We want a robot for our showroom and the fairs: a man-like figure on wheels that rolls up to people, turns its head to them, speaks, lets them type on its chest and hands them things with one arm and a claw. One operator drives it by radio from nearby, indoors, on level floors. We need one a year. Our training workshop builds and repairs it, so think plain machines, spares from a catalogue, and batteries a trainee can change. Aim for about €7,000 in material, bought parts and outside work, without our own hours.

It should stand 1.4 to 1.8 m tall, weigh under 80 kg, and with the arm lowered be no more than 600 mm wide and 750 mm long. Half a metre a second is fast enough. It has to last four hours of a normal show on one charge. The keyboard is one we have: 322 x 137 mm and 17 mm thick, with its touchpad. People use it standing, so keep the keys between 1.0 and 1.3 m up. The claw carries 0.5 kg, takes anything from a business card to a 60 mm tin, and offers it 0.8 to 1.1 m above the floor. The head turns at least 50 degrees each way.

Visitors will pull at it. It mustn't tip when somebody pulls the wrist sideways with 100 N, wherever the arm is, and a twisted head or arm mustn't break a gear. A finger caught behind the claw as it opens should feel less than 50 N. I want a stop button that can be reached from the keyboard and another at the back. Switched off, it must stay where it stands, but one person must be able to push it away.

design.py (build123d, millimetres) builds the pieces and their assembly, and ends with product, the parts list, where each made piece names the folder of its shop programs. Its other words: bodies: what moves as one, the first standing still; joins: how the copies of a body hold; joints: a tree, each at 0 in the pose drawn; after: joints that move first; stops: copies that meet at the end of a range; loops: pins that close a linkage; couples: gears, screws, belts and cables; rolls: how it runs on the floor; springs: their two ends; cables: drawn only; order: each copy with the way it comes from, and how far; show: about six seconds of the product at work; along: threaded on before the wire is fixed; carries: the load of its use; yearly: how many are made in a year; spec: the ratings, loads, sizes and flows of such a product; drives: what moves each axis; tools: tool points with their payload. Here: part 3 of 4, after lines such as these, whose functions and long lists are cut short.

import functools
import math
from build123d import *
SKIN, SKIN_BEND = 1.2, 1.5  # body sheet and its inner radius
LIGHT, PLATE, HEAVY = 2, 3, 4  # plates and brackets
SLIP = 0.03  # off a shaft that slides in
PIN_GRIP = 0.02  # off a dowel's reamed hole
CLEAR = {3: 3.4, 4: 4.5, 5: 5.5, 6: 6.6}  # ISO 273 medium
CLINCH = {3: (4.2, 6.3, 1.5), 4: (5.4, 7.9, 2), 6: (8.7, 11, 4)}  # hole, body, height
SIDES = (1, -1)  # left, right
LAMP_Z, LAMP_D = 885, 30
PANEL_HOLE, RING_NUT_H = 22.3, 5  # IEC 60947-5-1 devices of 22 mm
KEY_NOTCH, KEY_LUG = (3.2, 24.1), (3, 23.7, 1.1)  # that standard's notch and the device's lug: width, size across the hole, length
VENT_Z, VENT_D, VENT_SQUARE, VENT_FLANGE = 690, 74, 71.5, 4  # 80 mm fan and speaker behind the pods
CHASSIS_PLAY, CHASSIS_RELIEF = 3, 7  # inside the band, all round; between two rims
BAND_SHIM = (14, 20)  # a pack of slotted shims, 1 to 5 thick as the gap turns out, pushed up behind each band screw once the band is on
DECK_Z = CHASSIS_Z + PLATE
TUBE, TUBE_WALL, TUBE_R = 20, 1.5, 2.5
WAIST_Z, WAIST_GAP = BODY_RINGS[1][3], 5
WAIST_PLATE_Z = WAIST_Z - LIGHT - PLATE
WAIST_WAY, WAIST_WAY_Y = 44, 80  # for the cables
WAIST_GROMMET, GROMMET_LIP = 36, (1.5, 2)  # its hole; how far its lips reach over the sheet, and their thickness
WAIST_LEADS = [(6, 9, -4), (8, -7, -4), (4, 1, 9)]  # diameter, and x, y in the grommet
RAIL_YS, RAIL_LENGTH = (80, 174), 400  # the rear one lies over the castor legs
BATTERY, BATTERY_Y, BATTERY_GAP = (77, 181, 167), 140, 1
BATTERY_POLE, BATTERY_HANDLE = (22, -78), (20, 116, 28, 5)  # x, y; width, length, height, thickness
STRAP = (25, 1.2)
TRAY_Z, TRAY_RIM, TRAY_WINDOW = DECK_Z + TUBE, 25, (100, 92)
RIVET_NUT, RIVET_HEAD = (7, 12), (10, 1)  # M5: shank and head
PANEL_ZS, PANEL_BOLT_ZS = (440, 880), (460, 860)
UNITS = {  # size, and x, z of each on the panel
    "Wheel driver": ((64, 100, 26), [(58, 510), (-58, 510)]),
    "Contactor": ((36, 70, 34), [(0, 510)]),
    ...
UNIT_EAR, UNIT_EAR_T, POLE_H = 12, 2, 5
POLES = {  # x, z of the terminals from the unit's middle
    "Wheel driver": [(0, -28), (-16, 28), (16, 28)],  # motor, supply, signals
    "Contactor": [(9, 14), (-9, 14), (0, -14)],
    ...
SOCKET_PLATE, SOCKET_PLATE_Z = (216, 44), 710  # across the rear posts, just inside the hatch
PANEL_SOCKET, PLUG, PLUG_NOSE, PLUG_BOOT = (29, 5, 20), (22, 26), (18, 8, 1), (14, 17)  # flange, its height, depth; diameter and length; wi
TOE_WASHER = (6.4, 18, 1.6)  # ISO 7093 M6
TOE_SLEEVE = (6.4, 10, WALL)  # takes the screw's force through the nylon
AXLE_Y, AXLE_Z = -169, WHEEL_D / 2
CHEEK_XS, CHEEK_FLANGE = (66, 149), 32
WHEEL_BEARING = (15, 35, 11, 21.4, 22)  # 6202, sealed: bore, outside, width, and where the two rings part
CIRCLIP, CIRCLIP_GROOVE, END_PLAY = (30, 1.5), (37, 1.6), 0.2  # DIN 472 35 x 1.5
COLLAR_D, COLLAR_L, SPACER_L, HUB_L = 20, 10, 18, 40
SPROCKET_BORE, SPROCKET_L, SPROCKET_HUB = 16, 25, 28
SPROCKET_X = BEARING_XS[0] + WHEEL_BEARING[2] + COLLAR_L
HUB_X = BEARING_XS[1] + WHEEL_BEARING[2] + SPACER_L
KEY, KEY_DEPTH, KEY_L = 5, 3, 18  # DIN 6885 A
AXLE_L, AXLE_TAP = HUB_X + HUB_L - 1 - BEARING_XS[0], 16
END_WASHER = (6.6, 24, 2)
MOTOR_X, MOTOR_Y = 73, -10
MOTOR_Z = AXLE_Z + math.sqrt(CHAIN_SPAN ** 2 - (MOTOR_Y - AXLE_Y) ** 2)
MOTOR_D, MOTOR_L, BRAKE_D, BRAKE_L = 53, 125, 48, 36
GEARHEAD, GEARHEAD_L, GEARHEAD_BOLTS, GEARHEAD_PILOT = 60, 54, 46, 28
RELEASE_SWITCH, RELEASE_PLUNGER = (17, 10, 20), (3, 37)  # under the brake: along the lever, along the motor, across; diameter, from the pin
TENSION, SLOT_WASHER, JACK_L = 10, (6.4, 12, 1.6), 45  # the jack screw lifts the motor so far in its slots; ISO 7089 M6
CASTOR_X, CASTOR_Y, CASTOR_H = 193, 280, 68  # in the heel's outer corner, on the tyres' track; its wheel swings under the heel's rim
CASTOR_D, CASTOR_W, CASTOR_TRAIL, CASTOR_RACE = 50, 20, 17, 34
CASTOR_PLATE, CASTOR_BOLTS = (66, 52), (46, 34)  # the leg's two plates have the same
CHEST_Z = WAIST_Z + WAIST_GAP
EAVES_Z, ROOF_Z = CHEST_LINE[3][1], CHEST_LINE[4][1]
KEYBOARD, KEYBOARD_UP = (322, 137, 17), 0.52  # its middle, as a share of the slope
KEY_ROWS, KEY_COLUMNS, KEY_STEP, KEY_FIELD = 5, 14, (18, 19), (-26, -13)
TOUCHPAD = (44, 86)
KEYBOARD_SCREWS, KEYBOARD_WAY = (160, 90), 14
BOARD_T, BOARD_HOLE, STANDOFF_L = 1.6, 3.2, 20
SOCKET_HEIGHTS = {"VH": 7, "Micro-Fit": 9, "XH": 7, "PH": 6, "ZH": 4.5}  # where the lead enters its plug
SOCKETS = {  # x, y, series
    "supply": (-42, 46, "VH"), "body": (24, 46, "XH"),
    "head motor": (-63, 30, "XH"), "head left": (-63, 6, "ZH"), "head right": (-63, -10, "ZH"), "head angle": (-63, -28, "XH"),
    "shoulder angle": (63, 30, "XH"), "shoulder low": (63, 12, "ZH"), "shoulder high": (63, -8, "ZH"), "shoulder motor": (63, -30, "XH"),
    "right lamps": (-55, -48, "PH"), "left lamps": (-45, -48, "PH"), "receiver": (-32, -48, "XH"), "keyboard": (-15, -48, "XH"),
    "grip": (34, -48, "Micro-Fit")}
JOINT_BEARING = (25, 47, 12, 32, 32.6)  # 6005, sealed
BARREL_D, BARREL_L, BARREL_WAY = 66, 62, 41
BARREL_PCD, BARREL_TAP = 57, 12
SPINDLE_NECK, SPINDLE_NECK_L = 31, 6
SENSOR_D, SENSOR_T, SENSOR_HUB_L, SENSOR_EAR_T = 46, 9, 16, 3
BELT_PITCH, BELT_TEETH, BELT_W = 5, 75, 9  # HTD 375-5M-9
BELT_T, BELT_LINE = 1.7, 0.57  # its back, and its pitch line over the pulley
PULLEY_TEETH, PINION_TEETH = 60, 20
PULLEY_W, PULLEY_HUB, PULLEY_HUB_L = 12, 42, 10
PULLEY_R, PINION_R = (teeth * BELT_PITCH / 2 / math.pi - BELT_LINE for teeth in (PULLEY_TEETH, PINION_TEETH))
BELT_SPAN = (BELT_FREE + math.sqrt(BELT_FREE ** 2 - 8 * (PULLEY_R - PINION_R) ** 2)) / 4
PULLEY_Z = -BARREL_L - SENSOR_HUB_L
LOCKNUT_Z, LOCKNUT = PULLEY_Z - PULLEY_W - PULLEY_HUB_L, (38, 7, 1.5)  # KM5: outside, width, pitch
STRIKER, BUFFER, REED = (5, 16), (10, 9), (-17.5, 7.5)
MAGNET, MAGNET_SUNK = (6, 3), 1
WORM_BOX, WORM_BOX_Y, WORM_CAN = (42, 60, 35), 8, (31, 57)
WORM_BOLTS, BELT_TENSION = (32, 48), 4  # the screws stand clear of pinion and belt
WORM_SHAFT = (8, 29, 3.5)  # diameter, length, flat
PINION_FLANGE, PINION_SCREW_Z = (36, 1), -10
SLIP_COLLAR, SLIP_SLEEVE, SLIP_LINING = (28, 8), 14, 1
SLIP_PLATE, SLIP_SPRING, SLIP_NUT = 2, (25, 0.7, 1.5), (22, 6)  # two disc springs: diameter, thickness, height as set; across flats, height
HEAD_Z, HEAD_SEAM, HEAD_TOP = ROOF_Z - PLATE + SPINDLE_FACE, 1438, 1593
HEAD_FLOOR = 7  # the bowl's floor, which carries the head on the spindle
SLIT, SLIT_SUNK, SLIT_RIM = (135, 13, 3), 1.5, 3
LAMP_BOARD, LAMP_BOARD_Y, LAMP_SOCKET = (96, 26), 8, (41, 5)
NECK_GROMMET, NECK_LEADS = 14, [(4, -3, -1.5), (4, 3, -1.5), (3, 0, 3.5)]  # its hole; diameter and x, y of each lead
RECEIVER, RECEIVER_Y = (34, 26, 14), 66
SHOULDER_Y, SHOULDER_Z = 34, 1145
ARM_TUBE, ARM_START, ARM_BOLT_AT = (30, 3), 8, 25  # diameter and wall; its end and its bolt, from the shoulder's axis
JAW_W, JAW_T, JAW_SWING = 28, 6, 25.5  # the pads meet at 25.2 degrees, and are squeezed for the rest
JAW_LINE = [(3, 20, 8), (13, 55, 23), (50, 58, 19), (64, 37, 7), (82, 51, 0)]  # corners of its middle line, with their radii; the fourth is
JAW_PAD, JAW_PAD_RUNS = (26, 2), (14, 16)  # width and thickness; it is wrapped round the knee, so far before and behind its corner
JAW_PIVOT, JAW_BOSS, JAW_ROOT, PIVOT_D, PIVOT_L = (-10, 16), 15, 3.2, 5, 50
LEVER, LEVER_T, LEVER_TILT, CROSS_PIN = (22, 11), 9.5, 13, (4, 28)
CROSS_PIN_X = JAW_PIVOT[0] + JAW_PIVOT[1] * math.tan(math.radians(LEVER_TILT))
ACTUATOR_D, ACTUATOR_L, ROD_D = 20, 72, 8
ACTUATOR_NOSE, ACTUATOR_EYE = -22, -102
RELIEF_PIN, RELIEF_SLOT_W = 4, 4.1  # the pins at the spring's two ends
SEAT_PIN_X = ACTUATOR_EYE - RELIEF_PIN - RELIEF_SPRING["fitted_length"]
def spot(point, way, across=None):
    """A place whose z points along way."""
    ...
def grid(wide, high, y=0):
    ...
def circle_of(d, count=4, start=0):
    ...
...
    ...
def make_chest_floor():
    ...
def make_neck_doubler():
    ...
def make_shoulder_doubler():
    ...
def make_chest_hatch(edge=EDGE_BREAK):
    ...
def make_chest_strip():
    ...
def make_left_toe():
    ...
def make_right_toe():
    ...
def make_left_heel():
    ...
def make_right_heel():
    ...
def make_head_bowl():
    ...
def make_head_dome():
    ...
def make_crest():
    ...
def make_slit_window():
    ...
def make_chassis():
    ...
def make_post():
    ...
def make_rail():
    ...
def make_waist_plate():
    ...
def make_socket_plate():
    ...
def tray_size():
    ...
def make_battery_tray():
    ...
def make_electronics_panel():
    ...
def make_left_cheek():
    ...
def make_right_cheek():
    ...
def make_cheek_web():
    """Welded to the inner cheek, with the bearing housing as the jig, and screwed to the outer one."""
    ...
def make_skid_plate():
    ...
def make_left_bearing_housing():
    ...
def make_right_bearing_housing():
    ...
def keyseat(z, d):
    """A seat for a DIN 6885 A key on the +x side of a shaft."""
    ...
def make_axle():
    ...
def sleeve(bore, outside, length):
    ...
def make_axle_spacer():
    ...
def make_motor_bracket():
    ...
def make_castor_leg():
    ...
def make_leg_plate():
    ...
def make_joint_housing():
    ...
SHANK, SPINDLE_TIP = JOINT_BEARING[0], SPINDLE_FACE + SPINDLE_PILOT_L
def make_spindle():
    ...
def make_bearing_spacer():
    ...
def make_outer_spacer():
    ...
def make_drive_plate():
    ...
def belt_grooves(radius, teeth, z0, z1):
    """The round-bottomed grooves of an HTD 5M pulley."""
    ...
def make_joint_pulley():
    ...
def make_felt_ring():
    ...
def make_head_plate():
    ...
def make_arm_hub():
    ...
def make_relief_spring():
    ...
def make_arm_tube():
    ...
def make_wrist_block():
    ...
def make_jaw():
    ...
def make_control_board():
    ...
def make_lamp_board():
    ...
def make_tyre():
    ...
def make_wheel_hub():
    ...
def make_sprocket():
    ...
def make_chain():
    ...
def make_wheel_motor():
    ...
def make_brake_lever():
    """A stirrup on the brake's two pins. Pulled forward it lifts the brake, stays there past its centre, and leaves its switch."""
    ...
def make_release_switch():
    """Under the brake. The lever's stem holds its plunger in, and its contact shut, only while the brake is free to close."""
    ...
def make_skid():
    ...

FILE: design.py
MOTOR_SHAFT_L = SPROCKET_X + SPROCKET_L - 1 - MOTOR_X


def make_wheel_motor_shaft():
    with BuildPart() as shaft:
        rod(COLLAR_D, -20, SPROCKET_X - MOTOR_X)
        rod(SPROCKET_BORE - SLIP, 0, MOTOR_SHAFT_L)
        keyseat(SPROCKET_X + SPROCKET_L / 2 - MOTOR_X, SPROCKET_BORE)
        rod(6, MOTOR_SHAFT_L - AXLE_TAP, MOTOR_SHAFT_L, Mode.SUBTRACT)
    return shaft.part


def make_castor_plate():
    with BuildPart() as plate:
        block(*CASTOR_PLATE, -PLATE, 0, 5)
        rod(CASTOR_RACE, -8, 0)
        rod(10, -13, 0)
        rod(16, -14.5, -12.2)
        holes(grid(*CASTOR_BOLTS), CLEAR[6])
    return plate.part


CASTOR_AXLE = spot((0, CASTOR_TRAIL, CASTOR_D / 2 - CASTOR_H), (1, 0, 0))


def make_castor_fork():
    hub = CASTOR_D / 2 - CASTOR_H
    with BuildPart() as fork:
        extrude(rounded([(-14, -9, 0), (14, -9, 0), (CASTOR_TRAIL + 9, hub - 8, 6), (CASTOR_TRAIL - 8, hub - 8, 6)], Plane.YZ),
            CASTOR_W / 2 + 3, both=True)
        block(CASTOR_W + 1, 120, -CASTOR_H, -12, 0, Mode.SUBTRACT)
        rod(CASTOR_RACE, -12, -8)
        rod(10.2, -13, 0, Mode.SUBTRACT)
        rod(6, -CASTOR_W / 2 - 4, CASTOR_W / 2 + 4, at=CASTOR_AXLE)
    return fork.part


def make_castor_wheel():
    with BuildPart() as wheel:
        Cylinder(CASTOR_D / 2, CASTOR_W)
        fillet(wheel.edges().filter_by(GeomType.CIRCLE), 4)
        holes([Pos()], 6.1, 2 * CASTOR_W)
    return wheel.part


def make_worm_motor():
    along = spot((0, 0, WORM_BOX[2] / 2), (0, 1, 0))
    with BuildPart() as case:
        block(WORM_BOX[0], WORM_BOX[1], 0, WORM_BOX[2], 3, at=Pos(0, WORM_BOX_Y))
        rod(WORM_CAN[0], 0, WORM_BOX_Y + WORM_BOX[1] / 2 + WORM_CAN[1], at=along)
        rod(WORM_SHAFT[0] + 0.1, 0, 12, Mode.SUBTRACT)
        holes(grid(*WORM_BOLTS, WORM_BOX_Y), 4, 16)
    return case.part


def make_worm_motor_shaft():
    with BuildPart() as shaft:
        rod(WORM_SHAFT[0] - SLIP, -WORM_SHAFT[1], 12)
        block(2, WORM_SHAFT[0], -WORM_SHAFT[1], -5, 0, Mode.SUBTRACT, Pos(WORM_SHAFT[2] + 1, 0))
    return shaft.part


PINION_TOP = PULLEY_Z + BARREL_L + PINION_FLANGE[1]
PINION_END = PINION_TOP - PULLEY_W - 2 * PINION_FLANGE[1]


def make_pinion():
    """The toothed ring of the slip clutch. It turns on the hub's sleeve, and only the two linings drive it."""
    d, t = PINION_FLANGE
    with BuildPart() as pinion:
        rod(2 * PINION_R, PINION_END, PINION_TOP)
        belt_grooves(PINION_R, PINION_TEETH, PINION_END, PINION_TOP)
        rod(d, PINION_TOP - t, PINION_TOP)
        rod(d, PINION_END, PINION_END + t)
        rod(SLIP_SLEEVE + 0.05, PINION_END, PINION_TOP, Mode.SUBTRACT)
    return pinion.part


def make_slip_hub():
    """Collar, sleeve, two linings, pressure plate, two disc springs and the nut that sets them: 260 N at the shoulder, 90 N at the neck."""
    (collar, collar_l), (spring, t, high), (flats, nut_h) = SLIP_COLLAR, SLIP_SPRING, SLIP_NUT
    springs = PINION_END - SLIP_LINING - SLIP_PLATE
    nut_z = springs - 2 * high
    with BuildPart() as hub:
        rod(SLIP_SLEEVE, nut_z - nut_h - 1, PINION_TOP)
        for s, face, thick in ((1, PINION_TOP, collar_l), (-1, PINION_END, SLIP_PLATE)):
            rod(collar - 1, face, face + s * SLIP_LINING)
            rod(collar, face + s * SLIP_LINING, face + s * (SLIP_LINING + thick))
        add(turned([(0, springs), (SLIP_SLEEVE + 1, springs), (spring, springs - high + t), (spring, nut_z + high - t),
            (SLIP_SLEEVE + 1, nut_z), (0, nut_z)]))
        add(Pos(0, 0, nut_z - nut_h) * nut(SLIP_SLEEVE - 1, flats, nut_h))
        rod(WORM_SHAFT[0], nut_z - nut_h - 1, 0, Mode.SUBTRACT)
        holes(PINION_SEATS, 4, 22)
    return hub.part


def make_belt():
    lean = math.asin((PULLEY_R - PINION_R) / BELT_SPAN)
    with BuildPart() as belt:  # drawn by its back, without teeth
        with BuildSketch():
            for grow, mode in ((BELT_T, Mode.ADD), (0, Mode.SUBTRACT)):
                wheels = [(0, PULLEY_R + grow), (-BELT_SPAN, PINION_R + grow)]
                a, b = ([(x - r * math.sin(lean), s * r * math.cos(lean)) for s in SIDES] for x, r in wheels)
                with BuildLine():
                    ThreePointArc(a[1], (wheels[0][1], 0), a[0])
                    Line(a[0], b[0])
                    ThreePointArc(b[0], (-BELT_SPAN - wheels[1][1], 0), b[1])
                    Line(b[1], a[1])
                make_face(mode=mode)
        extrude(amount=BELT_W / 2, both=True)
    return belt.part


def make_angle_sensor():
    with BuildPart() as case:
        rod(SENSOR_D, -SENSOR_T, 0)
        block(BARREL_PCD + 9, 9, -SENSOR_EAR_T, 0, 4)
        holes([Pos()], SPINDLE_NECK + 0.2, 3 * SENSOR_T)
        holes(circle_of(BARREL_PCD, 2), CLEAR[4])
    return case.part


def make_angle_sensor_hub():
    return sleeve(SHANK, SPINDLE_NECK, SENSOR_HUB_L)


def make_locknut():
    with BuildPart() as nut:
        add(turned([(SHANK, 0), (LOCKNUT[0] - 6, 0), (LOCKNUT[0], -1.7), (LOCKNUT[0], -LOCKNUT[1]), (SHANK, -LOCKNUT[1])]))
        for place in circle_of(LOCKNUT[0]):
            block(4, 5, -LOCKNUT[1], 0, 0, Mode.SUBTRACT, place)
    return nut.part


def make_buffer():
    with BuildPart() as buffer:
        rod(BUFFER[0], 0, BUFFER[1])
        rod(4, -6, 0)
    return buffer.part


def make_reed_switch():
    with BuildPart() as reed:
        rod(6, *REED)
    return reed.part


def make_actuator():
    along = Plane.YZ.location
    with BuildPart() as case:
        rod(ACTUATOR_D, ACTUATOR_NOSE - ACTUATOR_L, ACTUATOR_NOSE, at=along)
        block(20, 9, -4, 4, 4, at=Pos(ACTUATOR_EYE + 5, 0))
        holes([Pos(ACTUATOR_EYE, 0)], RELIEF_PIN - PIN_GRIP)
        rod(ROD_D + 0.1, ACTUATOR_NOSE - 40, ACTUATOR_NOSE, Mode.SUBTRACT, along)
    return case.part


def make_actuator_rod():
    with BuildPart() as ram:
        rod(ROD_D, ACTUATOR_NOSE - 30, CROSS_PIN_X + 5, at=Plane.YZ.location)
        holes([Pos(CROSS_PIN_X, 0)], CROSS_PIN[0] + 0.05)
    return ram.part


def make_keyboard():
    wide, deep, high = KEYBOARD
    with BuildPart() as board:
        block(wide, deep, 0, high, 7)
        fillet(board.faces().sort_by(Axis.Z)[-1].edges(), 2)
        block(KEY_COLUMNS * KEY_STEP[0] + 2, KEY_ROWS * KEY_STEP[1] + 2, high - 3, high, 2, Mode.SUBTRACT, Pos(KEY_FIELD))
        block(*TOUCHPAD, high - 0.6, high, 3, Mode.SUBTRACT, Pos((wide - TOUCHPAD[0]) / 2 - 7, KEY_FIELD[1]))
        rows = [[1, 1, 1, 1, 6, 1, 1, 1, 1], [2.25, *[1] * 10, 1.75], [1.75, *[1] * 11, 1.25], [1.5, *[1] * 11, 1.5],
            [1] * KEY_COLUMNS]  # widths of the keys, from the front
        with BuildSketch(Plane.XY.offset(high - 3)):
            for j, row in enumerate(rows):
                for i, key in enumerate(row):
                    with Locations((KEY_FIELD[0] + (sum(row[:i]) + key / 2 - KEY_COLUMNS / 2) * KEY_STEP[0],
                        KEY_FIELD[1] + (j - KEY_ROWS // 2) * KEY_STEP[1])):
                        Rectangle(key * KEY_STEP[0] - 3, KEY_STEP[1] - 4)
        extrude(amount=4.5)
        holes(grid(*KEYBOARD_SCREWS), 4, 16)
    return board.part


def panel_device(head, high, deep, stem=None):
    """A 22 mm device for a panel, with its key lug, thread and body behind."""
    with BuildPart() as device:
        rod(head, high - 9 if stem else 0, high)
        fillet(device.faces().sort_by(Axis.Z)[-1].edges(), 3)
        if stem:
            rod(stem, 0, high - 9)
        rod(22, -deep, 0)
        key_tab(KEY_LUG, -KEY_LUG[2], 0)
    return device.part


DEVICE_DEPTHS = {"Red lamp": 24, "Stop button": 36, "Main switch": 36, "Charge socket": 26, "Start button": 36}


def make_red_lamp():
    return panel_device(LAMP_D, 7, DEVICE_DEPTHS["Red lamp"])


def make_stop_button():
    return panel_device(40, 24, DEVICE_DEPTHS["Stop button"], 29)

def make_start_button():
    return panel_device(29, 7, DEVICE_DEPTHS["Start button"])


def make_panel_socket():
    with BuildPart() as socket:
        add(panel_device(*PANEL_SOCKET))
        rod(PLUG_NOSE[0], PANEL_SOCKET[1] - PLUG_NOSE[1] - 2, PANEL_SOCKET[1], Mode.SUBTRACT)
    return socket.part


def make_plug():
    """An angled plug, keyed inside its coupling ring."""
    with BuildPart() as body:
        rod(PLUG[0], 0, PLUG[1])
        fillet(body.faces().sort_by(Axis.Z)[-1].edges(), 2)
        rod(PLUG_NOSE[0], -PLUG_NOSE[1], 0)
        rod(PLUG_BOOT[0], 0, PLUG_BOOT[1], at=spot((0, 0, PLUG[1] - PLUG_BOOT[0] / 2 - 3), (0, 1, 0)))
    return body.part


def make_main_switch():
    with BuildPart() as switch:
        add(panel_device(30, 8, DEVICE_DEPTHS["Main switch"]))
        block(6, 24, 0, 20, 2)
    return switch.part


def make_charge_socket():
    with BuildPart() as socket:
        add(panel_device(29, 5, DEVICE_DEPTHS["Charge socket"]))
        holes([Pos(0, 0, 5) * p for p in circle_of(9, 3)], 2.5, 16)
    return socket.part


def make_panel_nut():
    with BuildPart() as nut:
        with BuildSketch():
            RegularPolygon(13, 6, major_radius=False)
            Circle(11, mode=Mode.SUBTRACT)
        extrude(amount=RING_NUT_H)
    return nut.part


def make_fan():
    with BuildPart() as fan:
        block(80, 80, 0, VENT_FLANGE, 4)
        rod(79, 0, 25)
        rod(76, 0, 25, Mode.SUBTRACT)
        rod(32, 0, 23)
        block(78, 4, 0, 2)
        for place in circle_of(52, 7):
            with Locations(place * Pos(0, 0, 13) * Rot(35, 0, 0)):
                Box(22, 1.2, 18)
        holes(grid(VENT_SQUARE, VENT_SQUARE), CLEAR[4])
    return fan.part


def make_speaker():
    with BuildPart() as speaker:
        block(80, 80, 0, VENT_FLANGE, 4)
        add(turned([(0, 0), (76, 0), (76, VENT_FLANGE), (40, 18), (45, 18), (45, 30), (0, 30)]))
        add(turned([(0, 0), (70, 0), (22, 13), (0, 9)]), mode=Mode.SUBTRACT)
        holes(grid(VENT_SQUARE, VENT_SQUARE), CLEAR[4])
    return speaker.part


def make_battery():
    wide, long, high, t = BATTERY_HANDLE
    arch = lambda inset: rounded([(s * (long / 2 - inset), BATTERY[2] + z, r) for s, z, r in (
        (1, 0, 0), (1, high - inset, 14 - inset), (-1, high - inset, 14 - inset), (-1, 0, 0))], Plane.YZ)
    with BuildPart() as battery:
        extrude(arch(0), wide / 2, both=True)
        extrude(arch(t), wide / 2, both=True, mode=Mode.SUBTRACT)
        block(BATTERY[0], BATTERY[1], 0, BATTERY[2], 3)
        for s in SIDES:
            block(BATTERY[0] / 2 - 5, 26, BATTERY[2] - 14, BATTERY[2], 0, Mode.SUBTRACT, Pos(s * BATTERY_POLE[0], BATTERY_POLE[1]))
            block(20, 20, BATTERY[2] - 14, BATTERY[2] - 2, 4, at=Pos(s * BATTERY_POLE[0], BATTERY_POLE[1]))  # boot over the pole
    return battery.part


def make_battery_strap():
    rim, side, top = tray_size()[0], BATTERY[0] + BATTERY_GAP / 2, LIGHT + BATTERY[2]
    half = [(rim, 0, 0), (rim, TRAY_RIM, 0), (side, top, 0)]
    inside = rounded(half + mirrored(half)[::-1], Plane.XZ)
    with BuildPart() as strap:
        extrude(offset(inside, STRAP[1], mode=Mode.PRIVATE), STRAP[0] / 2, both=True)
        extrude(inside, STRAP[0], both=True, mode=Mode.SUBTRACT)
        block(40, STRAP[0] + 6, top, top + 9, 2)  # cam buckle
    return strap.part


def panel_unit(name):
    wide, high, deep = UNITS[name][0]
    with BuildPart() as unit:
        block(wide, high, 0, UNIT_EAR_T, 2)
        block(wide, high - 2 * UNIT_EAR, 0, deep, 2)
        for x, z in POLES[name]:
            block(9, 9, 0, deep + POLE_H, at=Pos(-x, z))
        holes([Pos(0, s * (high - UNIT_EAR) / 2) for s in SIDES], CLEAR[4])
    return unit.part


def grommet(hole, t, leads):
    """A split grommet in a sheet that stands on z = 0. It grips its leads, whose plugs pass the open hole; drawn shut."""
    lip, thick = hole + 2 * GROMMET_LIP[0], GROMMET_LIP[1]
    with BuildPart() as rubber:
        add(turned([(0, -thick), (hole - 1, -thick), (lip, 0), (hole, 0), (hole, t), (lip, t), (lip, t + thick), (0, t + thick)]))
        for d, x, y in leads:
            holes([Pos(x, y)], d, 4 * (t + thick))
    return rubber.part


def make_band_shim():
    wide, long = BAND_SHIM
    with BuildPart() as pack:
        block(long, wide, 0, CHASSIS_PLAY, 2, at=Pos(wide / 2 - long / 2, 0))
        with BuildSketch():
            SlotCenterPoint((wide / 2, 0), (0, 0), CLEAR[4])
        extrude(amount=CHASSIS_PLAY, mode=Mode.SUBTRACT)
    return pack.part


def make_circlip():
    (bore, t), groove = CIRCLIP, CIRCLIP_GROOVE[0]
    with BuildPart() as clip:
        rod(groove, 0, t)
        rod(bore + 2, 0, t, Mode.SUBTRACT, Pos(0.8, 0))
        lugs = [Rot(0, 0, s * 27) * Pos(bore / 2, 0) for s in SIDES]
        for lug in lugs:
            rod(6, 0, t, at=lug)
        holes(lugs, 2.5)
        block(groove, 9, 0, t, 0, Mode.SUBTRACT, Pos(groove / 2, 0))
    return clip.part


def make_jaw_pad():
    """A strip, as it lies round the knee: whatever the claw takes, at any opening, it takes on rubber."""
    (wide, t), radius = JAW_PAD, JAW_LINE[-2][2]
    before, knee, tip = (Vector(p[:2]) for p in JAW_LINE[-3:])
    ways = [(before - knee).normalized(), (tip - knee).normalized()]
    m, n = (Vector(0, 0, s).cross(way) for s, way in zip(SIDES, ways))  # out of the jaw's inner faces

    def side(out):
        start, end = (knee + way * run + normal * out for way, run, normal in zip(ways, JAW_PAD_RUNS, (m, n)))
        corner = knee + (m + n) * out / (1 + m.dot(n))
        return [(start.X, start.Y, 0), (corner.X, corner.Y, radius + out), (end.X, end.Y, 0)]

    with BuildPart() as pad:
        extrude(rounded(side(JAW_T / 2) + side(JAW_T / 2 + t)[::-1]), wide / 2, both=True)
    return pad.part


def make_receiver():
    with BuildPart() as receiver:
        block(RECEIVER[0], RECEIVER[1], 0, RECEIVER[2], 2)
        rod(3, 0, 90, at=Pos(RECEIVER[0] / 2 - 4, 0))  # aerial
    return receiver.part


# ---- Standard parts
@functools.cache
def screw(d, length, head="button"):
    """ISO 7380 (button), ISO 4762 (cap) or ISO 4026 (set)."""
    wide, high, key = {"button": ({3: 5.7, 4: 7.6, 5: 9.5, 6: 10.5}[d], 0.55 * d, {3: 2, 4: 2.5, 5: 3, 6: 4}[d]),
        "cap": ({3: 5.5, 4: 7, 5: 8.5, 6: 10}[d], d, {3: 2.5, 4: 3, 5: 4, 6: 5}[d]), "set": (d, 0, d / 2)}[head]
    crown = {"button": [(wide, 0), (wide, 0.15 * high), (0.8 * wide, 0.65 * high), (0.48 * wide, high)],
        "cap": [(wide, 0), (wide, 0.9 * high), (0.9 * wide, high)], "set": []}[head]
    with BuildPart() as part:
        add(turned([(0, -length), (0.8 * d, -length), (d, 0.1 * d - length), (d, 0), *crown, (0, high)]))
        with BuildSketch(Plane.XY.offset(high)):
            RegularPolygon(key / 2, 6, major_radius=False)
        extrude(amount=-0.4 * d, mode=Mode.SUBTRACT)
    return part.part


def hex_bolt(d, length, flats, high):
    """ISO 4017, threaded up to its head."""
    with BuildPart() as bolt:
        add(nut(d, flats, high))
        add(turned([(0, -length), (0.8 * d, -length), (d, 0.1 * d - length), (d, high), (0, high)]))
    return bolt.part


@functools.cache
def tapping_screw(d, length):
    return turned([(0, -length), (0.2 * d, -length), (d, 0.8 * d - length), (d, 0), (1.9 * d, 0), (1.9 * d, 0.48 * d), (1.25 * d, 0.83 * d),
        (0, 0.83 * d)])


@functools.cache
def nut(d, flats, high, collar=0):
    with BuildPart() as part:
        with BuildSketch():
            RegularPolygon(flats / 2, 6, major_radius=False)
        extrude(amount=high)
        rod(0.9 * flats, 0, high + collar)
        rod(d, 0, high + collar, Mode.SUBTRACT)
    return part.part


@functools.cache
def clinch_nut(d):
    hole, body, high = CLINCH[d]
    return turned([(d, -0.9), (hole, -0.9), (hole, 0), (body, 0), (body, high), (d, high)])


def make_rivet_nut():
    """Its head's top is z = 0. The bulge that it sets behind the wall is left out."""
    (shank, length), (head, high) = RIVET_NUT, RIVET_HEAD
    return turned([(5, 0), (head, 0), (head, -high), (shank, -high), (shank, -high - length), (5, -high - length)])


@functools.cache
def ring_part(bore, outside, z0, z1):
    """Washers, bearing rings, inserts, standoffs and magnets."""
    return turned([(bore, z0), (outside, z0), (outside, z1), (bore, z1)])


@functools.cache
def dowel(d, length):
    return turned([(0, 0), (0.8 * d, 0), (d, 0.1 * d), (d, length - 0.1 * d), (0.8 * d, length), (0, length)])


def make_key():
    with BuildPart() as key:
        with BuildSketch():
            SlotOverall(KEY_L, KEY)
        extrude(amount=KEY)
    return key.part


# ---- Wiring
def lead(d, colour, *route):
    """A cable over the corners of route, bent at 3.4 diameters. A corner is a point on the frame, or (body, point)."""
    bodies = [p[0] if isinstance(p, tuple) and len(p) == 2 else "frame" for p in route]
    points = [Vector(p[1] if isinstance(p, tuple) and len(p) == 2 else p) for p in route]
    ways = [(b - a).normalized() for a, b in zip(points, points[1:])]
    through = [(bodies[0], points[0], ways[0])]
    for body, corner, before, after in zip(bodies[1:], points[1:], ways, ways[1:]):
        reach = 3.4 * d * math.tan(math.radians(before.get_angle(after) / 2))
        through += [(body, corner - before * reach, before), (body, corner + after * reach, after)][:2 if reach > 0.01 else 1]
    through.append((bodies[-1], points[-1], ways[-1]))
    return {"d": d, "finish": f"{colour} rubber",
        "through": [[body, [round(v, 2) for v in point], [round(v, 4) for v in way]] for body, point, way in through]}


def point(place, x=0, y=0, z=0):
    return (place * Pos(x, y, z)).position


def pole(name, k, y, copy=0):
    """From a terminal of a unit on the electronics panel, straight back to y."""
    x, z = POLES[name][k]
    top = point(UNIT_PLACES[name][copy], -x, z, UNITS[name][0][2] + POLE_H)
    return [top, Vector(top.X, y, top.Z)]


def plug(name, z):
    """From the plug in a socket of the control board, straight up to z."""
    x, y, series = SOCKETS[name]
    top = point(CONTROL, x, y, BOARD_T + SOCKET_HEIGHTS[series])
    return [top, Vector(top.X, top.Y, z)]


def behind(place, name, x=0):
    return [point(place, x, 0, -DEVICE_DEPTHS[name] - z) for z in (25, 0)]


def socket_tail(name, y, x=0, z=0):
    """From the back of a socket in the plate, straight forward to y."""
    tail = point(PANEL_SOCKETS[name], 0, 0, -PANEL_SOCKET[2]) + Vector(x, 0, z)
    return [tail, Vector(tail.X, y, tail.Z)]


def boot(name, z, x=0, y=0):
    """From the boot of a plug in that plate, straight up or down to z."""
    end = point(PLUGS[name], 0, PLUG_BOOT[1], PLUG[1] - PLUG_BOOT[0] / 2 - 3) + Vector(x, y, 0)
    return [end, Vector(end.X, end.Y, z)]


def battery_pole(battery, side, z):
    top = point(BATTERIES[battery], side * BATTERY_POLE[0], BATTERY_POLE[1], BATTERY[2] - 2)
    return [top, Vector(top.X, top.Y, z)]


def jumper(d, colour, start, end, *via):
    return lead(d, colour, *start, *via, *end[::-1])


def motor_lead(k):
    x, end = point(MOTORS[k], 0, 0, -GEARHEAD_L / 2).X, MOTOR_Y - GEARHEAD / 2 - MOTOR_L - 8
    top = pole("Wheel driver", 0, -44, k)
    return jumper(6, "black", [(x, end, MOTOR_Z), (x, end - 24, MOTOR_Z), (x, end - 24, MOTOR_Z + 48), (x, -44, MOTOR_Z + 48)], top)


def worm_lead(k, reach):
    return [point(WORMS[k], 0, 85, WORM_BOX[2] / 2 - WORM_CAN[0] / 2 - z) for z in (0, reach)]


def sensor_lead(k, reach):
    return [point(DRIVE_FACES[k] * Rot(0, 0, -103), r, 0, -SENSOR_T / 2) for r in (SENSOR_D / 2, reach)]


def reed_lead(k):
    """Out of the switch's tail, away from the joint, and back past its pulley."""
    return [point(REEDS[k], r, 0, REED[0] - z) for r, z in ((0, 0), (0, 14), (30, 14), (30, -55))]


def lamp_plug(k):
    route = [(0, BOARD_T + 2.5), (14, BOARD_T + 2.5), (14, -30)]  # out past the board's end, and into the head
    return [("head", point(LAMP_BOARDS[k], LAMP_BOARD[0] / 2 + x, LAMP_SOCKET[1], z)) for x, z in route]


def release_lead(k):
    """From the switch under a brake, up between the two motors, and under the panel to the terminal strip."""
    start = point(RELEASES[k], RELEASE_PLUNGER[1], (BRAKE_L - RELEASE_SWITCH[1]) / 2, -SIDES[k] * RELEASE_SWITCH[2] / 2)
    x, over, top = 6 * SIDES[k], MOTOR_Z + 58 - 6 * k, pole("Terminal strip", 8, -8 + 6 * k)
    return lead(3, "grey", start, (x, start.Y, start.Z), (x, start.Y, over), (top[1].X, top[1].Y, over),
        *(p + Vector(0, 0, 4 * k - 2) for p in top[::-1]))


def up_neck(k, rise):
    _, x, y = NECK_LEADS[k]
    return [(x, y, ROOF_Z - 145), (x, y, ROOF_Z - 85), ("head", (x, y, HEAD_Z)), ("head", (x, y, HEAD_Z + rise))]


def up_waist(k, *zs):
    _, x, y = WAIST_LEADS[k]
    return [(x, WAIST_WAY_Y + y, z) for z in zs]


def harness():
    down_arm = [("arm", p) for p in (point(ARM, 0, 0, 30), point(ARM), point(ARM, ARM_BOLT_AT, 6.8), point(CLAW, SEAT_PIN_X - 30, 6.8))]
    over_plugs, bond_x = SOCKET_PLATE_Z + 36, post_x(PANEL_BOLT_ZS[0])
    return [
        *(jumper(4, colour, battery_pole(k, s, 560), boot(f"{side} battery", 646, 3 * s))
          for k, side in enumerate(("left", "right")) for s, colour in zip(SIDES, ("red", "black"))),
        jumper(4, "black", socket_tail("left battery", 44, -4, -4), socket_tail("right battery", 44, 4, -4), (0, 44, 680)),  # battery link
        jumper(4, "red", socket_tail("left battery", 59, 4), pole("Main fuse", 0, -14)),
        jumper(4, "black", socket_tail("right battery", 59, -4), pole("Fuse block", 8, 1)),
        jumper(3, "green", pole("Fuse block", 8, -34), [point(PANEL_SCREWS[0], 0, 0, z) for z in (5, 22)], (0, -34, 580),
            (bond_x - 14, -34, 555), (bond_x, -80, 495)),  # bond to the frame
        jumper(4, "red", pole("Main fuse", 1, -42), socket_tail("switch", 62, 3, 3)),
        jumper(4, "red", pole("Fuse block", 7, -28), socket_tail("switch", 62, -3, -3)),
        *(lead(4, "red", *boot("switch", over_plugs, 3 * s), *behind(SWITCH, "Main switch", -5 * s)) for s in SIDES),  # 4 mm2 out, and 4 mm2 back
        jumper(3, "red", pole("Main fuse", 2, -54), socket_tail("shell", 64, 5, -3)),
        jumper(3, "black", pole("Fuse block", 5, -34), socket_tail("shell", 69, 0, -6)),
        jumper(5, "grey", pole("Terminal strip", 3, -24), socket_tail("shell", 59, 0, 5)),  # stop button, red lamp and the charger's third pole
        lead(4, "grey", *boot("shell", over_plugs, 2, -4), *behind(SOCKET, "Charge socket")),
        jumper(4, "red", pole("Fuse block", 2, -46), pole("Contactor", 0, -46)),
        jumper(4, "red", pole("Fuse block", 1, -46), pole("Contactor", 1, -46)),
        jumper(6, "black", pole("Fuse block", 3, -46), pole("Wheel driver", 1, -46, 0)),
        jumper(6, "black", pole("Fuse block", 0, -46), pole("Wheel driver", 1, -46, 1)),
        jumper(7, "black", pole("Fuse block", 10, 24), pole("Shunt regulator", 0, 24)),  # 2 x 1.5 mm2, from motor bus and negative bar
        motor_lead(0), motor_lead(1), release_lead(0), release_lead(1),
        jumper(4, "black", pole("Fuse block", 4, -53), pole("Converter", 0, -53)),
        jumper(3, "black", pole("Converter", 2, -56), pole("Speech unit", 0, -56)),
        jumper(3, "black", pole("Converter", 1, -14), socket_tail("shell", 70, -5, -3)),
        jumper(3, "black", pole("Speech unit", 1, -14), socket_tail("shell", 64, 5, 2)),
        lead(2.5, "black", *boot("shell", 740, 4, 0), (80, 146, 740), (126, 144, 700), (130, 70, 694), point(VENTS[0], 22.5, 0, -SKIN - 24)),
        lead(2.5, "black", *boot("shell", 740, -3, 4), (-80, 146, 740), (-126, 144, 700), (-130, 80, 694), point(VENTS[1], -39.5, 0, -SKIN - 12)),
        jumper(4, "grey", pole("Terminal strip", 0, -36), pole("Wheel driver", 2, -36, 1)),
        jumper(4, "grey", pole("Terminal strip", 2, -28), pole("Wheel driver", 2, -28, 0), (44, -28, 680), (44, -28, 585)),
        jumper(4, "grey", pole("Terminal strip", 1, -22), pole("Contactor", 2, -22)),  # coil and auxiliary contacts
        lead(4, "yellow", *boot("shell", over_plugs, -3, -3), *behind(STOP, "Stop button")),
        lead(4, "grey", *boot("shell", 760, 2, 4), (24, 112, 800), (24, 112, 870), (70, 140, 876), (108, 140, 876), (108, -140, 878),
             point(LAMP, 11, 0, -18)),
        jumper(3, "red", pole("Fuse block", 9, -50), pole("Terminal strip", 7, -50)),
        lead(4, "yellow", *pole("Terminal strip", 4, -40), (-34, 40, 850), *up_waist(2, 900, WAIST_Z + 70), (-90, 45, 1095), (-96, -63, 1130),
             *behind(CHEST_STOP, "Stop button")),
        jumper(4, "yellow", behind(CHEST_STOP, "Stop button", -6)[::-1], behind(START, "Start button")[::-1]),
        jumper(3, "grey", pole("Terminal strip", 5, -59), pole("Speech unit", 2, -59)),
        jumper(6, "black", pole("Fuse block", 6, -4), plug("supply", WAIST_Z + 52), *up_waist(0, 860, WAIST_Z + 52)),
        jumper(8, "grey", pole("Terminal strip", 6, -34), plug("body", WAIST_Z + 58), (-20, 20, 880), *up_waist(1, 925, WAIST_Z + 58)),
        jumper(4, "black", [point(DESK), point(DESK, 0, 0, -50)], plug("keyboard", WAIST_Z + 80)),
        jumper(4, "black", worm_lead(0, 110), plug("head motor", WAIST_Z + 60)),
        jumper(3, "grey", sensor_lead(0, 66), plug("head angle", WAIST_Z + 80), (-15, -64, ROOF_Z - 135)),
        jumper(2.5, "grey", reed_lead(1), plug("head left", WAIST_Z + 85)),
        jumper(2.5, "grey", reed_lead(0), plug("head right", WAIST_Z + 90)),
        jumper(4, "black", worm_lead(1, 28), plug("shoulder motor", WAIST_Z + 65), (86, -80, SHOULDER_Z + 38), (86, -80, SHOULDER_Z - 37)),
        jumper(3, "grey", sensor_lead(1, 80), plug("shoulder angle", WAIST_Z + 50)),
        jumper(2.5, "grey", reed_lead(2), plug("shoulder low", WAIST_Z + 55)),
        jumper(2.5, "grey", reed_lead(3), plug("shoulder high", WAIST_Z + 75), (76, -28, SHOULDER_Z + 18), (76, -28, SHOULDER_Z - 37)),
        lead(4, "grey", *plug("right lamps", WAIST_Z + 65), *up_neck(0, 46), *lamp_plug(1)[::-1]),
        lead(4, "grey", *plug("left lamps", WAIST_Z + 65), *up_neck(1, 46), *lamp_plug(0)[::-1]),
        lead(3, "grey", *plug("receiver", WAIST_Z + 65), *up_neck(2, 38), ("head", (0, RECEIVER_Y, HEAD_Z + 38)),
            ("head", (0, RECEIVER_Y, HEAD_Z + HEAD_FLOOR + PLATE + RECEIVER[2]))),
        lead(4, "grey", *plug("grip", WAIST_Z + 65), (40, SHOULDER_Y, SHOULDER_Z), (93, SHOULDER_Y, SHOULDER_Z), *down_arm,
             ("actuator", point(CLAW, ACTUATOR_NOSE - ACTUATOR_L, 6.8)))]


def set_at(places, piece):
    return [place * piece for place in places]


if __name__ == "__main__":
    assembly = Compound(children=[
        Location() * make_chassis(),  # Chassis-1
        *set_at([spot((0, y, DECK_Z + TUBE / 2), (1, 0, 0), (0, 1, 0)) for y in RAIL_YS], make_rail()),  # Rail
        *set_at(POSTS, make_post()),  # Post
        Pos(0, 0, WAIST_PLATE_Z) * make_waist_plate(),  # Waist plate-1
        Pos(0, BATTERY_Y, TRAY_Z) * make_battery_tray(),  # Battery tray-1
        SOCKET_FACE * make_socket_plate(),  # Socket plate-1
        *set_at(BAND_SHIMS, make_band_shim()),  # Band shim
        *set_at(WAIST_NUTS, clinch_nut(6)),  # Waist nut

        Location() * make_left_heel(),  # Left heel-1
        Location() * make_right_heel(),  # Right heel-1
        *set_at([place * Pos(0, 0, -PLATE) for place in HEEL_SCREWS], ring_part(5, 6, -8, 0)),  # Heel insert
        *set_at(HEEL_SCREWS, screw(5, 10)),  # Heel screw
        *set_at(LEGS, make_castor_leg()),  # Castor leg
        *set_at(LEG_PLATES, make_leg_plate()),  # Leg plate
        *set_at(LEG_NUTS, clinch_nut(6)),  # Leg nut
        *set_at(LEG_SCREWS, screw(6, 12, "cap")),  # Leg screw
        *set_at(CASTORS, make_castor_plate()),  # Castor plate
        *set_at(CASTORS, make_castor_fork()),  # Castor fork
        *set_at([castor * CASTOR_AXLE for castor in CASTORS], make_castor_wheel()),  # Castor wheel
        *set_at(CASTOR_NUTS, clinch_nut(6)),  # Castor nut
        *set_at(CASTOR_SCREWS, screw(6, 12)),  # Castor screw

        *set_at([Pos(x, 0) for x in CHEEK_XS], make_left_cheek()),  # Left cheek
        *set_at([Pos(-x, 0) for x in CHEEK_XS], make_right_cheek()),  # Right cheek
        *set_at(CHEEK_NUTS, clinch_nut(6)),  # Cheek nut
        *set_at(CHEEK_SCREWS, screw(6, 12, "cap")),  # Cheek screw
        *set_at(WEBS, make_cheek_web()),  # Cheek web
        *set_at(WEB_NUTS, clinch_nut(6)),  # Web nut
        *set_at(WEB_SCREWS, screw(6, 12)),  # Web screw
        *set_at(SKIDS, make_skid_plate()),  # Skid plate
        *set_at(SKID_NUTS, clinch_nut(6)),  # Skid nut
        *set_at(SKIDS, make_skid()),  # Skid
        HOUSINGS[0] * make_left_bearing_housing(),  # Left bearing housing-1
        HOUSINGS[1] * make_right_bearing_housing(),  # Right bearing housing-1
        *set_at(CIRCLIPS, make_circlip()),  # Circlip
        *set_at(HOUSING_SCREWS, screw(6, 14)),  # Housing screw
        *set_at(WHEEL_BEARINGS, ring_part(WHEEL_BEARING[4], WHEEL_BEARING[1], 0, WHEEL_BEARING[2])),  # Wheel bearing outer
        *set_at(WHEEL_BEARINGS, ring_part(WHEEL_BEARING[0], WHEEL_BEARING[3], 0, WHEEL_BEARING[2])),  # Wheel bearing inner
        *set_at(AXLES, make_axle()),  # Axle
        *set_at(KEYS, make_key()),  # Key
        *set_at(SPROCKETS, make_sprocket()),  # Sprocket
        *set_at([on_axis(s, x) for s in SIDES for x in (SPROCKET_X + SPROCKET_L, HUB_X - SPACER_L)], make_axle_spacer()),  # Axle spacer
        *set_at([on_axis(s, HUB_X) for s in SIDES], make_wheel_hub()),  # Wheel hub
        *set_at([on_axis(s, HUB_X) for s in SIDES], make_tyre()),  # Tyre
        *set_at(END_WASHERS, ring_part(*END_WASHER[:2], 0, END_WASHER[2])),  # End washer
        *set_at(END_SCREWS, screw(6, 16)),  # End screw
        Location() * make_left_toe(),  # Left toe-1
        Location() * make_right_toe(),  # Right toe-1
        *set_at(TOE_SLEEVES, ring_part(*TOE_SLEEVE[:2], 0, TOE_SLEEVE[2])),  # Toe sleeve
        *set_at(TOE_WASHERS, ring_part(*TOE_WASHER[:2], 0, TOE_WASHER[2])),  # Toe washer
        *set_at(TOE_SCREWS, screw(6, 16)),  # Toe screw
        *set_at([Pos(0, MOTOR_Y) * turn for turn in BOTH], make_motor_bracket()),  # Motor bracket
        *set_at(BRACKET_NUTS, clinch_nut(6)),  # Bracket nut
        *set_at(JACK_SCREWS, hex_bolt(6, JACK_L, 10, 4)),  # Jack screw
        *set_at(BRACKET_SCREWS, screw(6, 12, "cap")),  # Bracket screw
        *set_at(MOTORS, make_wheel_motor()),  # Wheel motor
        *set_at(MOTORS, make_wheel_motor_shaft()),  # Wheel motor shaft
        *set_at(RELEASES, make_brake_lever()),  # Brake lever
        *set_at(RELEASES, make_release_switch()),  # Release switch
        *set_at(MOTOR_WASHERS, ring_part(*SLOT_WASHER[:2], 0, SLOT_WASHER[2])),  # Motor washer
        *set_at(MOTOR_SCREWS, screw(6, 16, "cap")),  # Motor screw
        *set_at(CHAINS, make_chain()),  # Chain

        Location() * make_electronics_panel(),  # Electronics panel-1
        *set_at(PANEL_SCREWS, screw(5, 16, "cap")),  # Panel screw
        *set_at(PANEL_NUTS, make_rivet_nut()),  # Panel nut
        *set_at(UNIT_PLACES["Wheel driver"], panel_unit("Wheel driver")),  # Wheel driver
        *set_at(UNIT_PLACES["Contactor"], panel_unit("Contactor")),  # Contactor
        *set_at(UNIT_PLACES["Fuse block"], panel_unit("Fuse block")),  # Fuse block
        *set_at(UNIT_PLACES["Main fuse"], panel_unit("Main fuse")),  # Main fuse
        *set_at(UNIT_PLACES["Converter"], panel_unit("Converter")),  # Converter
        *set_at(UNIT_PLACES["Terminal strip"], panel_unit("Terminal strip")),  # Terminal strip
        *set_at(UNIT_PLACES["Speech unit"], panel_unit("Speech unit")),  # Speech unit
        *set_at(UNIT_PLACES["Shunt regulator"], panel_unit("Shunt regulator")),  # Shunt regulator
        *set_at(UNIT_NUTS, clinch_nut(4)),  # Unit nut
        *set_at(UNIT_SCREWS, screw(4, 8)),  # Unit screw
        *set_at(BATTERIES, make_battery()),  # Battery
        Pos(0, BATTERY_Y, TRAY_Z) * make_battery_strap(),  # Battery strap-1
        *set_at([PANEL_SOCKETS[f"{side} battery"] for side in ("left", "right")], make_panel_socket()),  # Battery socket
        *set_at([PLUGS[f"{side} battery"] for side in ("left", "right")], make_plug()),  # Battery plug
        PANEL_SOCKETS["switch"] * make_panel_socket(),  # Power socket-1
        PLUGS["switch"] * make_plug(),  # Power plug-1
        PANEL_SOCKETS["shell"] * make_panel_socket(),  # Shell socket-1
        PLUGS["shell"] * make_plug(),  # Shell plug-1

        *set_at(BOTH, make_band_end()),  # Band end
        *set_at(BOTH, make_band_side()),  # Band side
        *set_at(BOTH, make_left_band_corner()),  # Left band corner
        *set_at(BOTH, make_right_band_corner()),  # Right band corner
        *set_at(BAND_SCREWS, screw(4, 10)),  # Band screw
        Location() * make_body_front(),  # Body front-1
        Location() * make_body_back(),  # Body back-1
        *set_at(BOTH, make_body_side()),  # Body side
        Pos(0, 0, WAIST_Z - LIGHT) * make_body_deck(),  # Body deck-1

        Location() * make_left_pod(),  # Left pod-1
        Location() * make_right_pod(),  # Right pod-1
        Location() * make_left_grille(),  # Left grille-1
        Location() * make_right_grille(),  # Right grille-1
        *set_at(VENT_NUTS, clinch_nut(4)),  # Vent nut
        *set_at(VENT_SCREWS, screw(4, 8)),  # Vent screw
        under(VENTS, SKIN)[0] * make_speaker(),  # Speaker-1
        under(VENTS, SKIN)[1] * make_fan(),  # Fan-1
        LAMP * make_red_lamp(),  # Red lamp-1
        *set_at([STOP, CHEST_STOP], make_stop_button()),  # Stop button
        START * make_start_button(),  # Start button-1
        SWITCH * make_main_switch(),  # Main switch-1
        SOCKET * make_charge_socket(),  # Charge socket-1
        *set_at(RING_NUTS, make_panel_nut()),  # Ring nut
        BODY_DOOR * make_body_hatch(),  # Body hatch-1
        *set_at(HATCH_NUTS, clinch_nut(4)),  # Hatch nut
        *set_at(HATCH_SCREWS, screw(4, 6)),  # Hatch screw

        Pos(0, 0, WAIST_Z) * make_waist_spacer(),  # Waist spacer-1
        *set_at(WAIST_SCREWS, screw(6, 16)),  # Waist screw
        Pos(0, 0, CHEST_Z) * make_chest_floor(),  # Chest floor-1
        Location() * make_chest_front(),  # Chest front-1
        Location() * make_chest_back(),  # Chest back-1
        Location() * make_left_chest_side(),  # Left chest side-1
        Location() * make_right_chest_side(),  # Right chest side-1
        NECK * make_neck_doubler(),  # Neck doubler-1
        SHOULDER * make_shoulder_doubler(),  # Shoulder doubler-1
        Pos(0, WAIST_WAY_Y, CHEST_Z) * grommet(WAIST_GROMMET, LIGHT, WAIST_LEADS),  # Waist grommet-1
        *set_at(STRIPS, make_chest_strip()),  # Chest strip
        CHEST_DOOR * make_chest_hatch(),  # Chest hatch-1
        DESK * make_keyboard(),  # Keyboard-1
        *set_at(DESK_SCREWS, screw(4, 8)),  # Keyboard screw
        *set_at(STANDOFFS, ring_part(3, CLINCH[3][0], 0, STANDOFF_L)),  # Standoff
        CONTROL * make_control_board(),  # Control board-1
        *set_at(BOARD_SCREWS, screw(3, 8, "cap")),  # Board screw

        *set_at(JOINTS, make_joint_housing()),  # Joint housing
        *set_at(JOINT_SCREWS, screw(5, 12)),  # Joint screw
        *set_at(JOINT_BEARINGS, ring_part(JOINT_BEARING[4], JOINT_BEARING[1], 0, JOINT_BEARING[2])),  # Joint bearing outer
        *set_at(JOINT_BEARINGS, ring_part(JOINT_BEARING[0], JOINT_BEARING[3], 0, JOINT_BEARING[2])),  # Joint bearing inner
        *set_at(JOINTS, make_spindle()),  # Spindle
        *set_at(STOP_SCREWS, screw(5, 10, "cap")),  # Stop screw
        ARM_STOP * screw(4, 6, "cap"),  # Arm stop-1
        *set_at([joint * Pos(0, 0, JOINT_BEARING[2] - BARREL_L) for joint in JOINTS], make_bearing_spacer()),  # Bearing spacer
        *set_at([joint * Pos(0, 0, JOINT_BEARING[2] - BARREL_L) for joint in JOINTS], make_outer_spacer()),  # Outer spacer
        *set_at(DRIVE_FACES, make_drive_plate()),  # Drive plate
        *set_at(PLATE_SCREWS, screw(4, 12, "cap")),  # Plate screw
        *set_at(DRIVE_FACES, make_angle_sensor()),  # Angle sensor
        *set_at([joint * Pos(0, 0, PULLEY_Z) for joint in JOINTS], make_angle_sensor_hub()),  # Angle sensor hub
        *set_at(SENSOR_SCREWS, screw(4, 16, "cap")),  # Sensor screw
        *set_at(BUFFERS, make_buffer()),  # Buffer
        *set_at(BUFFER_NUTS, nut(4, 7, 2.2)),  # Buffer nut
        *set_at(REEDS, make_reed_switch()),  # Reed switch
        *set_at(REEDS, nut(6, 10, 3.2)),  # Reed nut
        *set_at(JOINTS, make_joint_pulley()),  # Joint pulley
        *set_at([joint * STRIKER_SPOT for joint in JOINTS], dowel(*STRIKER)),  # Striker
        *set_at([joint * MAGNET_SPOT for joint in JOINTS], ring_part(0, MAGNET[0], 0, MAGNET[1])),  # Magnet
        *set_at(SET_SCREWS, screw(5, 10, "set")),  # Pulley screw
        *set_at([joint * Pos(0, 0, LOCKNUT_Z) for joint in JOINTS], make_locknut()),  # Locknut
        *set_at(WORMS, make_worm_motor()),  # Worm motor
        *set_at(WORMS, make_worm_motor_shaft()),  # Worm motor shaft
        *set_at(WORM_SCREWS, screw(4, 10)),  # Worm motor screw
        *set_at(WORMS, make_slip_hub()),  # Slip hub
        *set_at(WORMS, make_pinion()),  # Pinion
        *set_at(PINION_SCREWS, screw(4, 8, "set")),  # Pinion screw
        *set_at([joint * Pos(0, 0, PULLEY_Z - PULLEY_W / 2) for joint in JOINTS], make_belt()),  # Belt

        Pos(0, 0, ROOF_Z + SKIN) * make_felt_ring(),  # Felt ring-1
        Location() * make_head_bowl(),  # Head bowl-1
        Pos(0, 0, HEAD_Z + HEAD_FLOOR) * make_head_plate(),  # Head plate-1
        Pos(0, 0, HEAD_Z + HEAD_FLOOR) * grommet(NECK_GROMMET, PLATE, NECK_LEADS),  # Neck grommet-1
        *set_at(HEAD_SCREWS, screw(5, 16, "cap")),  # Head screw
        Pos(0, RECEIVER_Y, HEAD_Z + HEAD_FLOOR + PLATE) * make_receiver(),  # Receiver-1
        Location() * make_head_dome(),  # Head dome-1
        *set_at(DOME_INSERTS, ring_part(4, 5, -8, 0)),  # Dome insert
        *set_at(DOME_SCREWS, screw(4, 10)),  # Dome screw
        Location() * make_crest(),  # Crest-1
        *set_at([slit * Pos(0, 0, -SLIT_SUNK) for slit in SLITS], make_slit_window()),  # Slit window
        *set_at(LAMP_BOARDS, make_lamp_board()),  # Lamp board
        *set_at(LAMP_BOARD_SCREWS, tapping_screw(2.9, 9.5)),  # Lamp board screw

        ARM_HUB * make_arm_hub(),  # Arm hub-1
        *set_at(HUB_SCREWS, screw(5, 55, "cap")),  # Hub screw
        ARM * spot((ARM_START, 0, 0), (1, 0, 0), (0, 0, 1)) * make_arm_tube(),  # Arm tube-1
        ARM_BOLT * screw(4, 50, "cap"),  # Arm bolt-1
        CLAW * make_wrist_block(),  # Wrist block-1
        *set_at(WRIST_SCREWS, screw(5, 8, "set")),  # Wrist screw
        CLAW * make_actuator(),  # Actuator-1
        CLAW * make_actuator_rod(),  # Actuator rod-1
        EYE_PIN * dowel(RELIEF_PIN, ARM_TUBE[0]),  # Eye pin-1
        SPRING_SEAT * make_relief_spring(),  # Relief spring-1
        SEAT_PIN * dowel(RELIEF_PIN, ARM_TUBE[0]),  # Seat pin-1
        CLAW * Pos(CROSS_PIN_X, 0, -CROSS_PIN[1] / 2) * dowel(*CROSS_PIN),  # Cross pin-1
        *set_at(JAWS, make_jaw()),  # Jaw
        *set_at(JAWS, make_jaw_pad()),  # Jaw pad
        *set_at(PIVOTS, dowel(PIVOT_D, PIVOT_L)),  # Jaw pin
    ])


# ---- The product
def copies(name, last, first=1):
    return [f"{name}-{k}" for k in range(first, last + 1)]


def share(name, each, k):
    """The copies that belong to the k-th of like groups, counted from 0."""
    return copies(name, each * (k + 1), each * k + 1)


def way_of(place, sign=1):
    return [round(sign * v, 6) for v in place.z_axis.direction]


def put(names, way=None, travel=30):
    return {"put": [names] if isinstance(names, str) else names, **({"from": list(way), "travel": travel} if way else {})}


def driven(name, places, first=1, last=None, travel=20, by=None):
    """Steps that bring these copies in along their own axes, one step for each direction; by: the move before that, seen from inside."""
    steps = {}
    for k in range(first, (last or len(places)) + 1):
        steps.setdefault(tuple(way_of(places[k - 1])), []).append(f"{name}-{k}")
    return [{"put": names, "path": [[travel * v for v in way], list(by)]} if by else put(names, way, travel) for way, names in steps.items()]


def driven_share(name, places, k, travel=20, by=None):
    each = len(places) // 2
    return driven(name, places, each * k + 1, each * (k + 1), travel, by)


def group(name, steps, *path):
    return [{"group": name, "steps": steps}, {"put": [f"@{name}"], "path": [list(move) for move in path]}]


UP, DOWN, FORE, AFT, LEFT, RIGHT = (0, 0, 1), (0, 0, -1), (0, -1, 0), (0, 1, 0), (1, 0, 0), (-1, 0, 0)
HANDS = ["Left", "Right"]


def side_steps(k):
    """Heel, castor, wheel unit and motor of one side."""
    hand, out, inward, n = HANDS[k], (SIDES[k], 0, 0), (-SIDES[k], 0, 0), k + 1
    first, second = 2 * k + 1, 2 * k + 2

    def bearing(j):
        return [f"Wheel bearing inner-{j}", f"Wheel bearing outer-{j}"]

    def cheek(j, way, *more):
        return group(f"{hand} cheek {j}", [put(f"{hand} cheek-{j}"), *more, put(share("Cheek nut", 2, 2 * k + j - 1), DOWN, 10)], Vector(way) * 100)

    down_chain = (Vector(0, AXLE_Y, AXLE_Z) - Vector(0, MOTOR_Y, MOTOR_Z)).normalized()
    castor = [
        put(f"Leg plate-{first}"), put(f"Castor leg-{n}", UP), put(f"Leg plate-{second}", UP),
        *driven_share("Leg nut", LEG_NUTS, k, 8), *driven_share("Castor nut", CASTOR_NUTS, k, 8),
        put([f"Castor plate-{n}", f"Castor fork-{n}", f"Castor wheel-{n}"], DOWN), *driven_share("Castor screw", CASTOR_SCREWS, k, 15)]
    axle = [put(f"Axle-{n}"), put(bearing(first), inward, 15), put(f"Key-{3 * k + 1}", FORE, 10)]
    wheel_unit = [
        put(f"{hand} bearing housing-1"), put(bearing(second), inward, 85), put(f"Axle spacer-{first}", inward, 75),
        put(f"Sprocket-{first}", -down_chain, 80), *group(f"{hand} axle", axle, Vector(inward) * 145), put(f"Circlip-{n}", inward, 10),
        {"put": [f"Chain-{n}"], "in_place": "threaded"},  # open at its joining link, while the sprocket lies free on both sides
        *cheek(1, inward, put(f"Cheek web-{n}", out), put(f"Skid plate-{n}", out), *driven_share("Web nut", WEB_NUTS, k, 8), put(f"Skid nut-{n}", UP, 8)),
        *cheek(2, out),
        *driven_share("Housing screw", HOUSING_SCREWS, k), *driven_share("Web screw", WEB_SCREWS, k),
        put(f"Axle spacer-{second}", out, 60), put(f"Key-{3 * k + 2}", FORE, 10), put([f"Wheel hub-{n}", f"Tyre-{n}"], out, 50),
        put(f"End washer-{first}", out), put(f"End screw-{first}", out),
        {"put": [f"{hand} toe-1"], "path": [[0, -80, -44], [0, -200, 0]]}, *driven_share("Toe sleeve", TOE_SLEEVES, k),
        *driven_share("Toe washer", TOE_WASHERS, k), *driven_share("Toe screw", TOE_SCREWS, k), put(f"Skid-{n}", DOWN)]
    motor = [
        put(f"Motor bracket-{n}"), *driven_share("Bracket nut", BRACKET_NUTS, k, 8),
        put([f"Wheel motor-{n}", f"Wheel motor shaft-{n}", f"Brake lever-{n}", f"Release switch-{n}"], inward, 55),
        *driven_share("Motor washer", MOTOR_WASHERS, k), *driven_share("Motor screw", MOTOR_SCREWS, k),
        put(f"Key-{3 * k + 3}", FORE, 10), put(f"Sprocket-{second}", out), put(f"End washer-{second}", out), put(f"End screw-{second}", out)]
    # The chain's two ends come up through the chassis with the wheel unit, and lie on the deck while the motor comes down.
    # They are then joined over its sprocket, and the jack screw tightens the chain.
    return [
        *group(f"{hand} heel", [put(f"{hand} heel-1"), put(share("Heel insert", 4, k), UP, 10)], (0, 0, -290)),
        *driven_share("Heel screw", HEEL_SCREWS, k, 60, (0, 320, 0)),
        *group(f"{hand} castor", castor, (0, 0, -260)), *driven_share("Leg screw", LEG_SCREWS, k, 15),
        *group(f"{hand} wheel unit", wheel_unit, (0, -12, 0), down_chain * 115, (0, -340, 0)),
        *driven_share("Cheek screw", CHEEK_SCREWS, k, 70, (0, 400, 0)),
        *group(f"{hand} motor", motor, (0, 0, 80), Vector(inward) * 8, (0, -340, 0)),
        *driven_share("Bracket screw", BRACKET_SCREWS, k), *driven_share("Jack screw", JACK_SCREWS, k, 50)]


def joint_steps(k):
    """The joint unit of the neck (0) or the shoulder (1), built on the bench."""
    out, inward, n = way_of(JOINTS[k]), way_of(JOINTS[k], -1), k + 1

    def bearing(j):
        return [f"Joint bearing inner-{j}", f"Joint bearing outer-{j}"]

    return [
        put(f"Joint housing-{n}"), put(bearing(2 * k + 1), inward, 70), *([put("Arm stop-1", out, 12)] if k else []),
        *group(f"spindle {n}", [put(f"Spindle-{n}"), *driven_share("Stop screw", STOP_SCREWS, k, 12)], Vector(out) * 120),
        put([f"Bearing spacer-{n}", f"Outer spacer-{n}"], inward, 110), put(bearing(2 * k + 2), inward, 70),
        put(f"Drive plate-{n}", inward, 60), *driven_share("Plate screw", PLATE_SCREWS, k),
        put([f"Angle sensor-{n}", f"Angle sensor hub-{n}"], inward, 60), *driven_share("Sensor screw", SENSOR_SCREWS, k),
        *driven_share("Buffer", BUFFERS, k, 10), *driven_share("Buffer nut", BUFFER_NUTS, k, 10),
        *driven_share("Reed switch", REEDS, k), *driven_share("Reed nut", REEDS, k, 10),
        put([f"Worm motor-{n}", f"Worm motor shaft-{n}"], out, 35),
        put([f"Slip hub-{n}", f"Pinion-{n}"], inward), *driven_share("Pinion screw", PINION_SCREWS, k, 13),
        *group(f"pulley {n}", [put(f"Joint pulley-{n}"), put([f"Striker-{n}", f"Magnet-{n}"], out, 12)], Vector(inward) * 45),
        put(f"Locknut-{n}", inward, 15), *driven_share("Pulley screw", SET_SCREWS, k, 12),
        {"put": [f"Belt-{n}"], "in_place": "wound"},  # it is endless, and is slipped over the pulley's open side
        *driven_share("Worm motor screw", WORM_SCREWS, k, 50)]  # with the motor pulled out in its slots against the belt
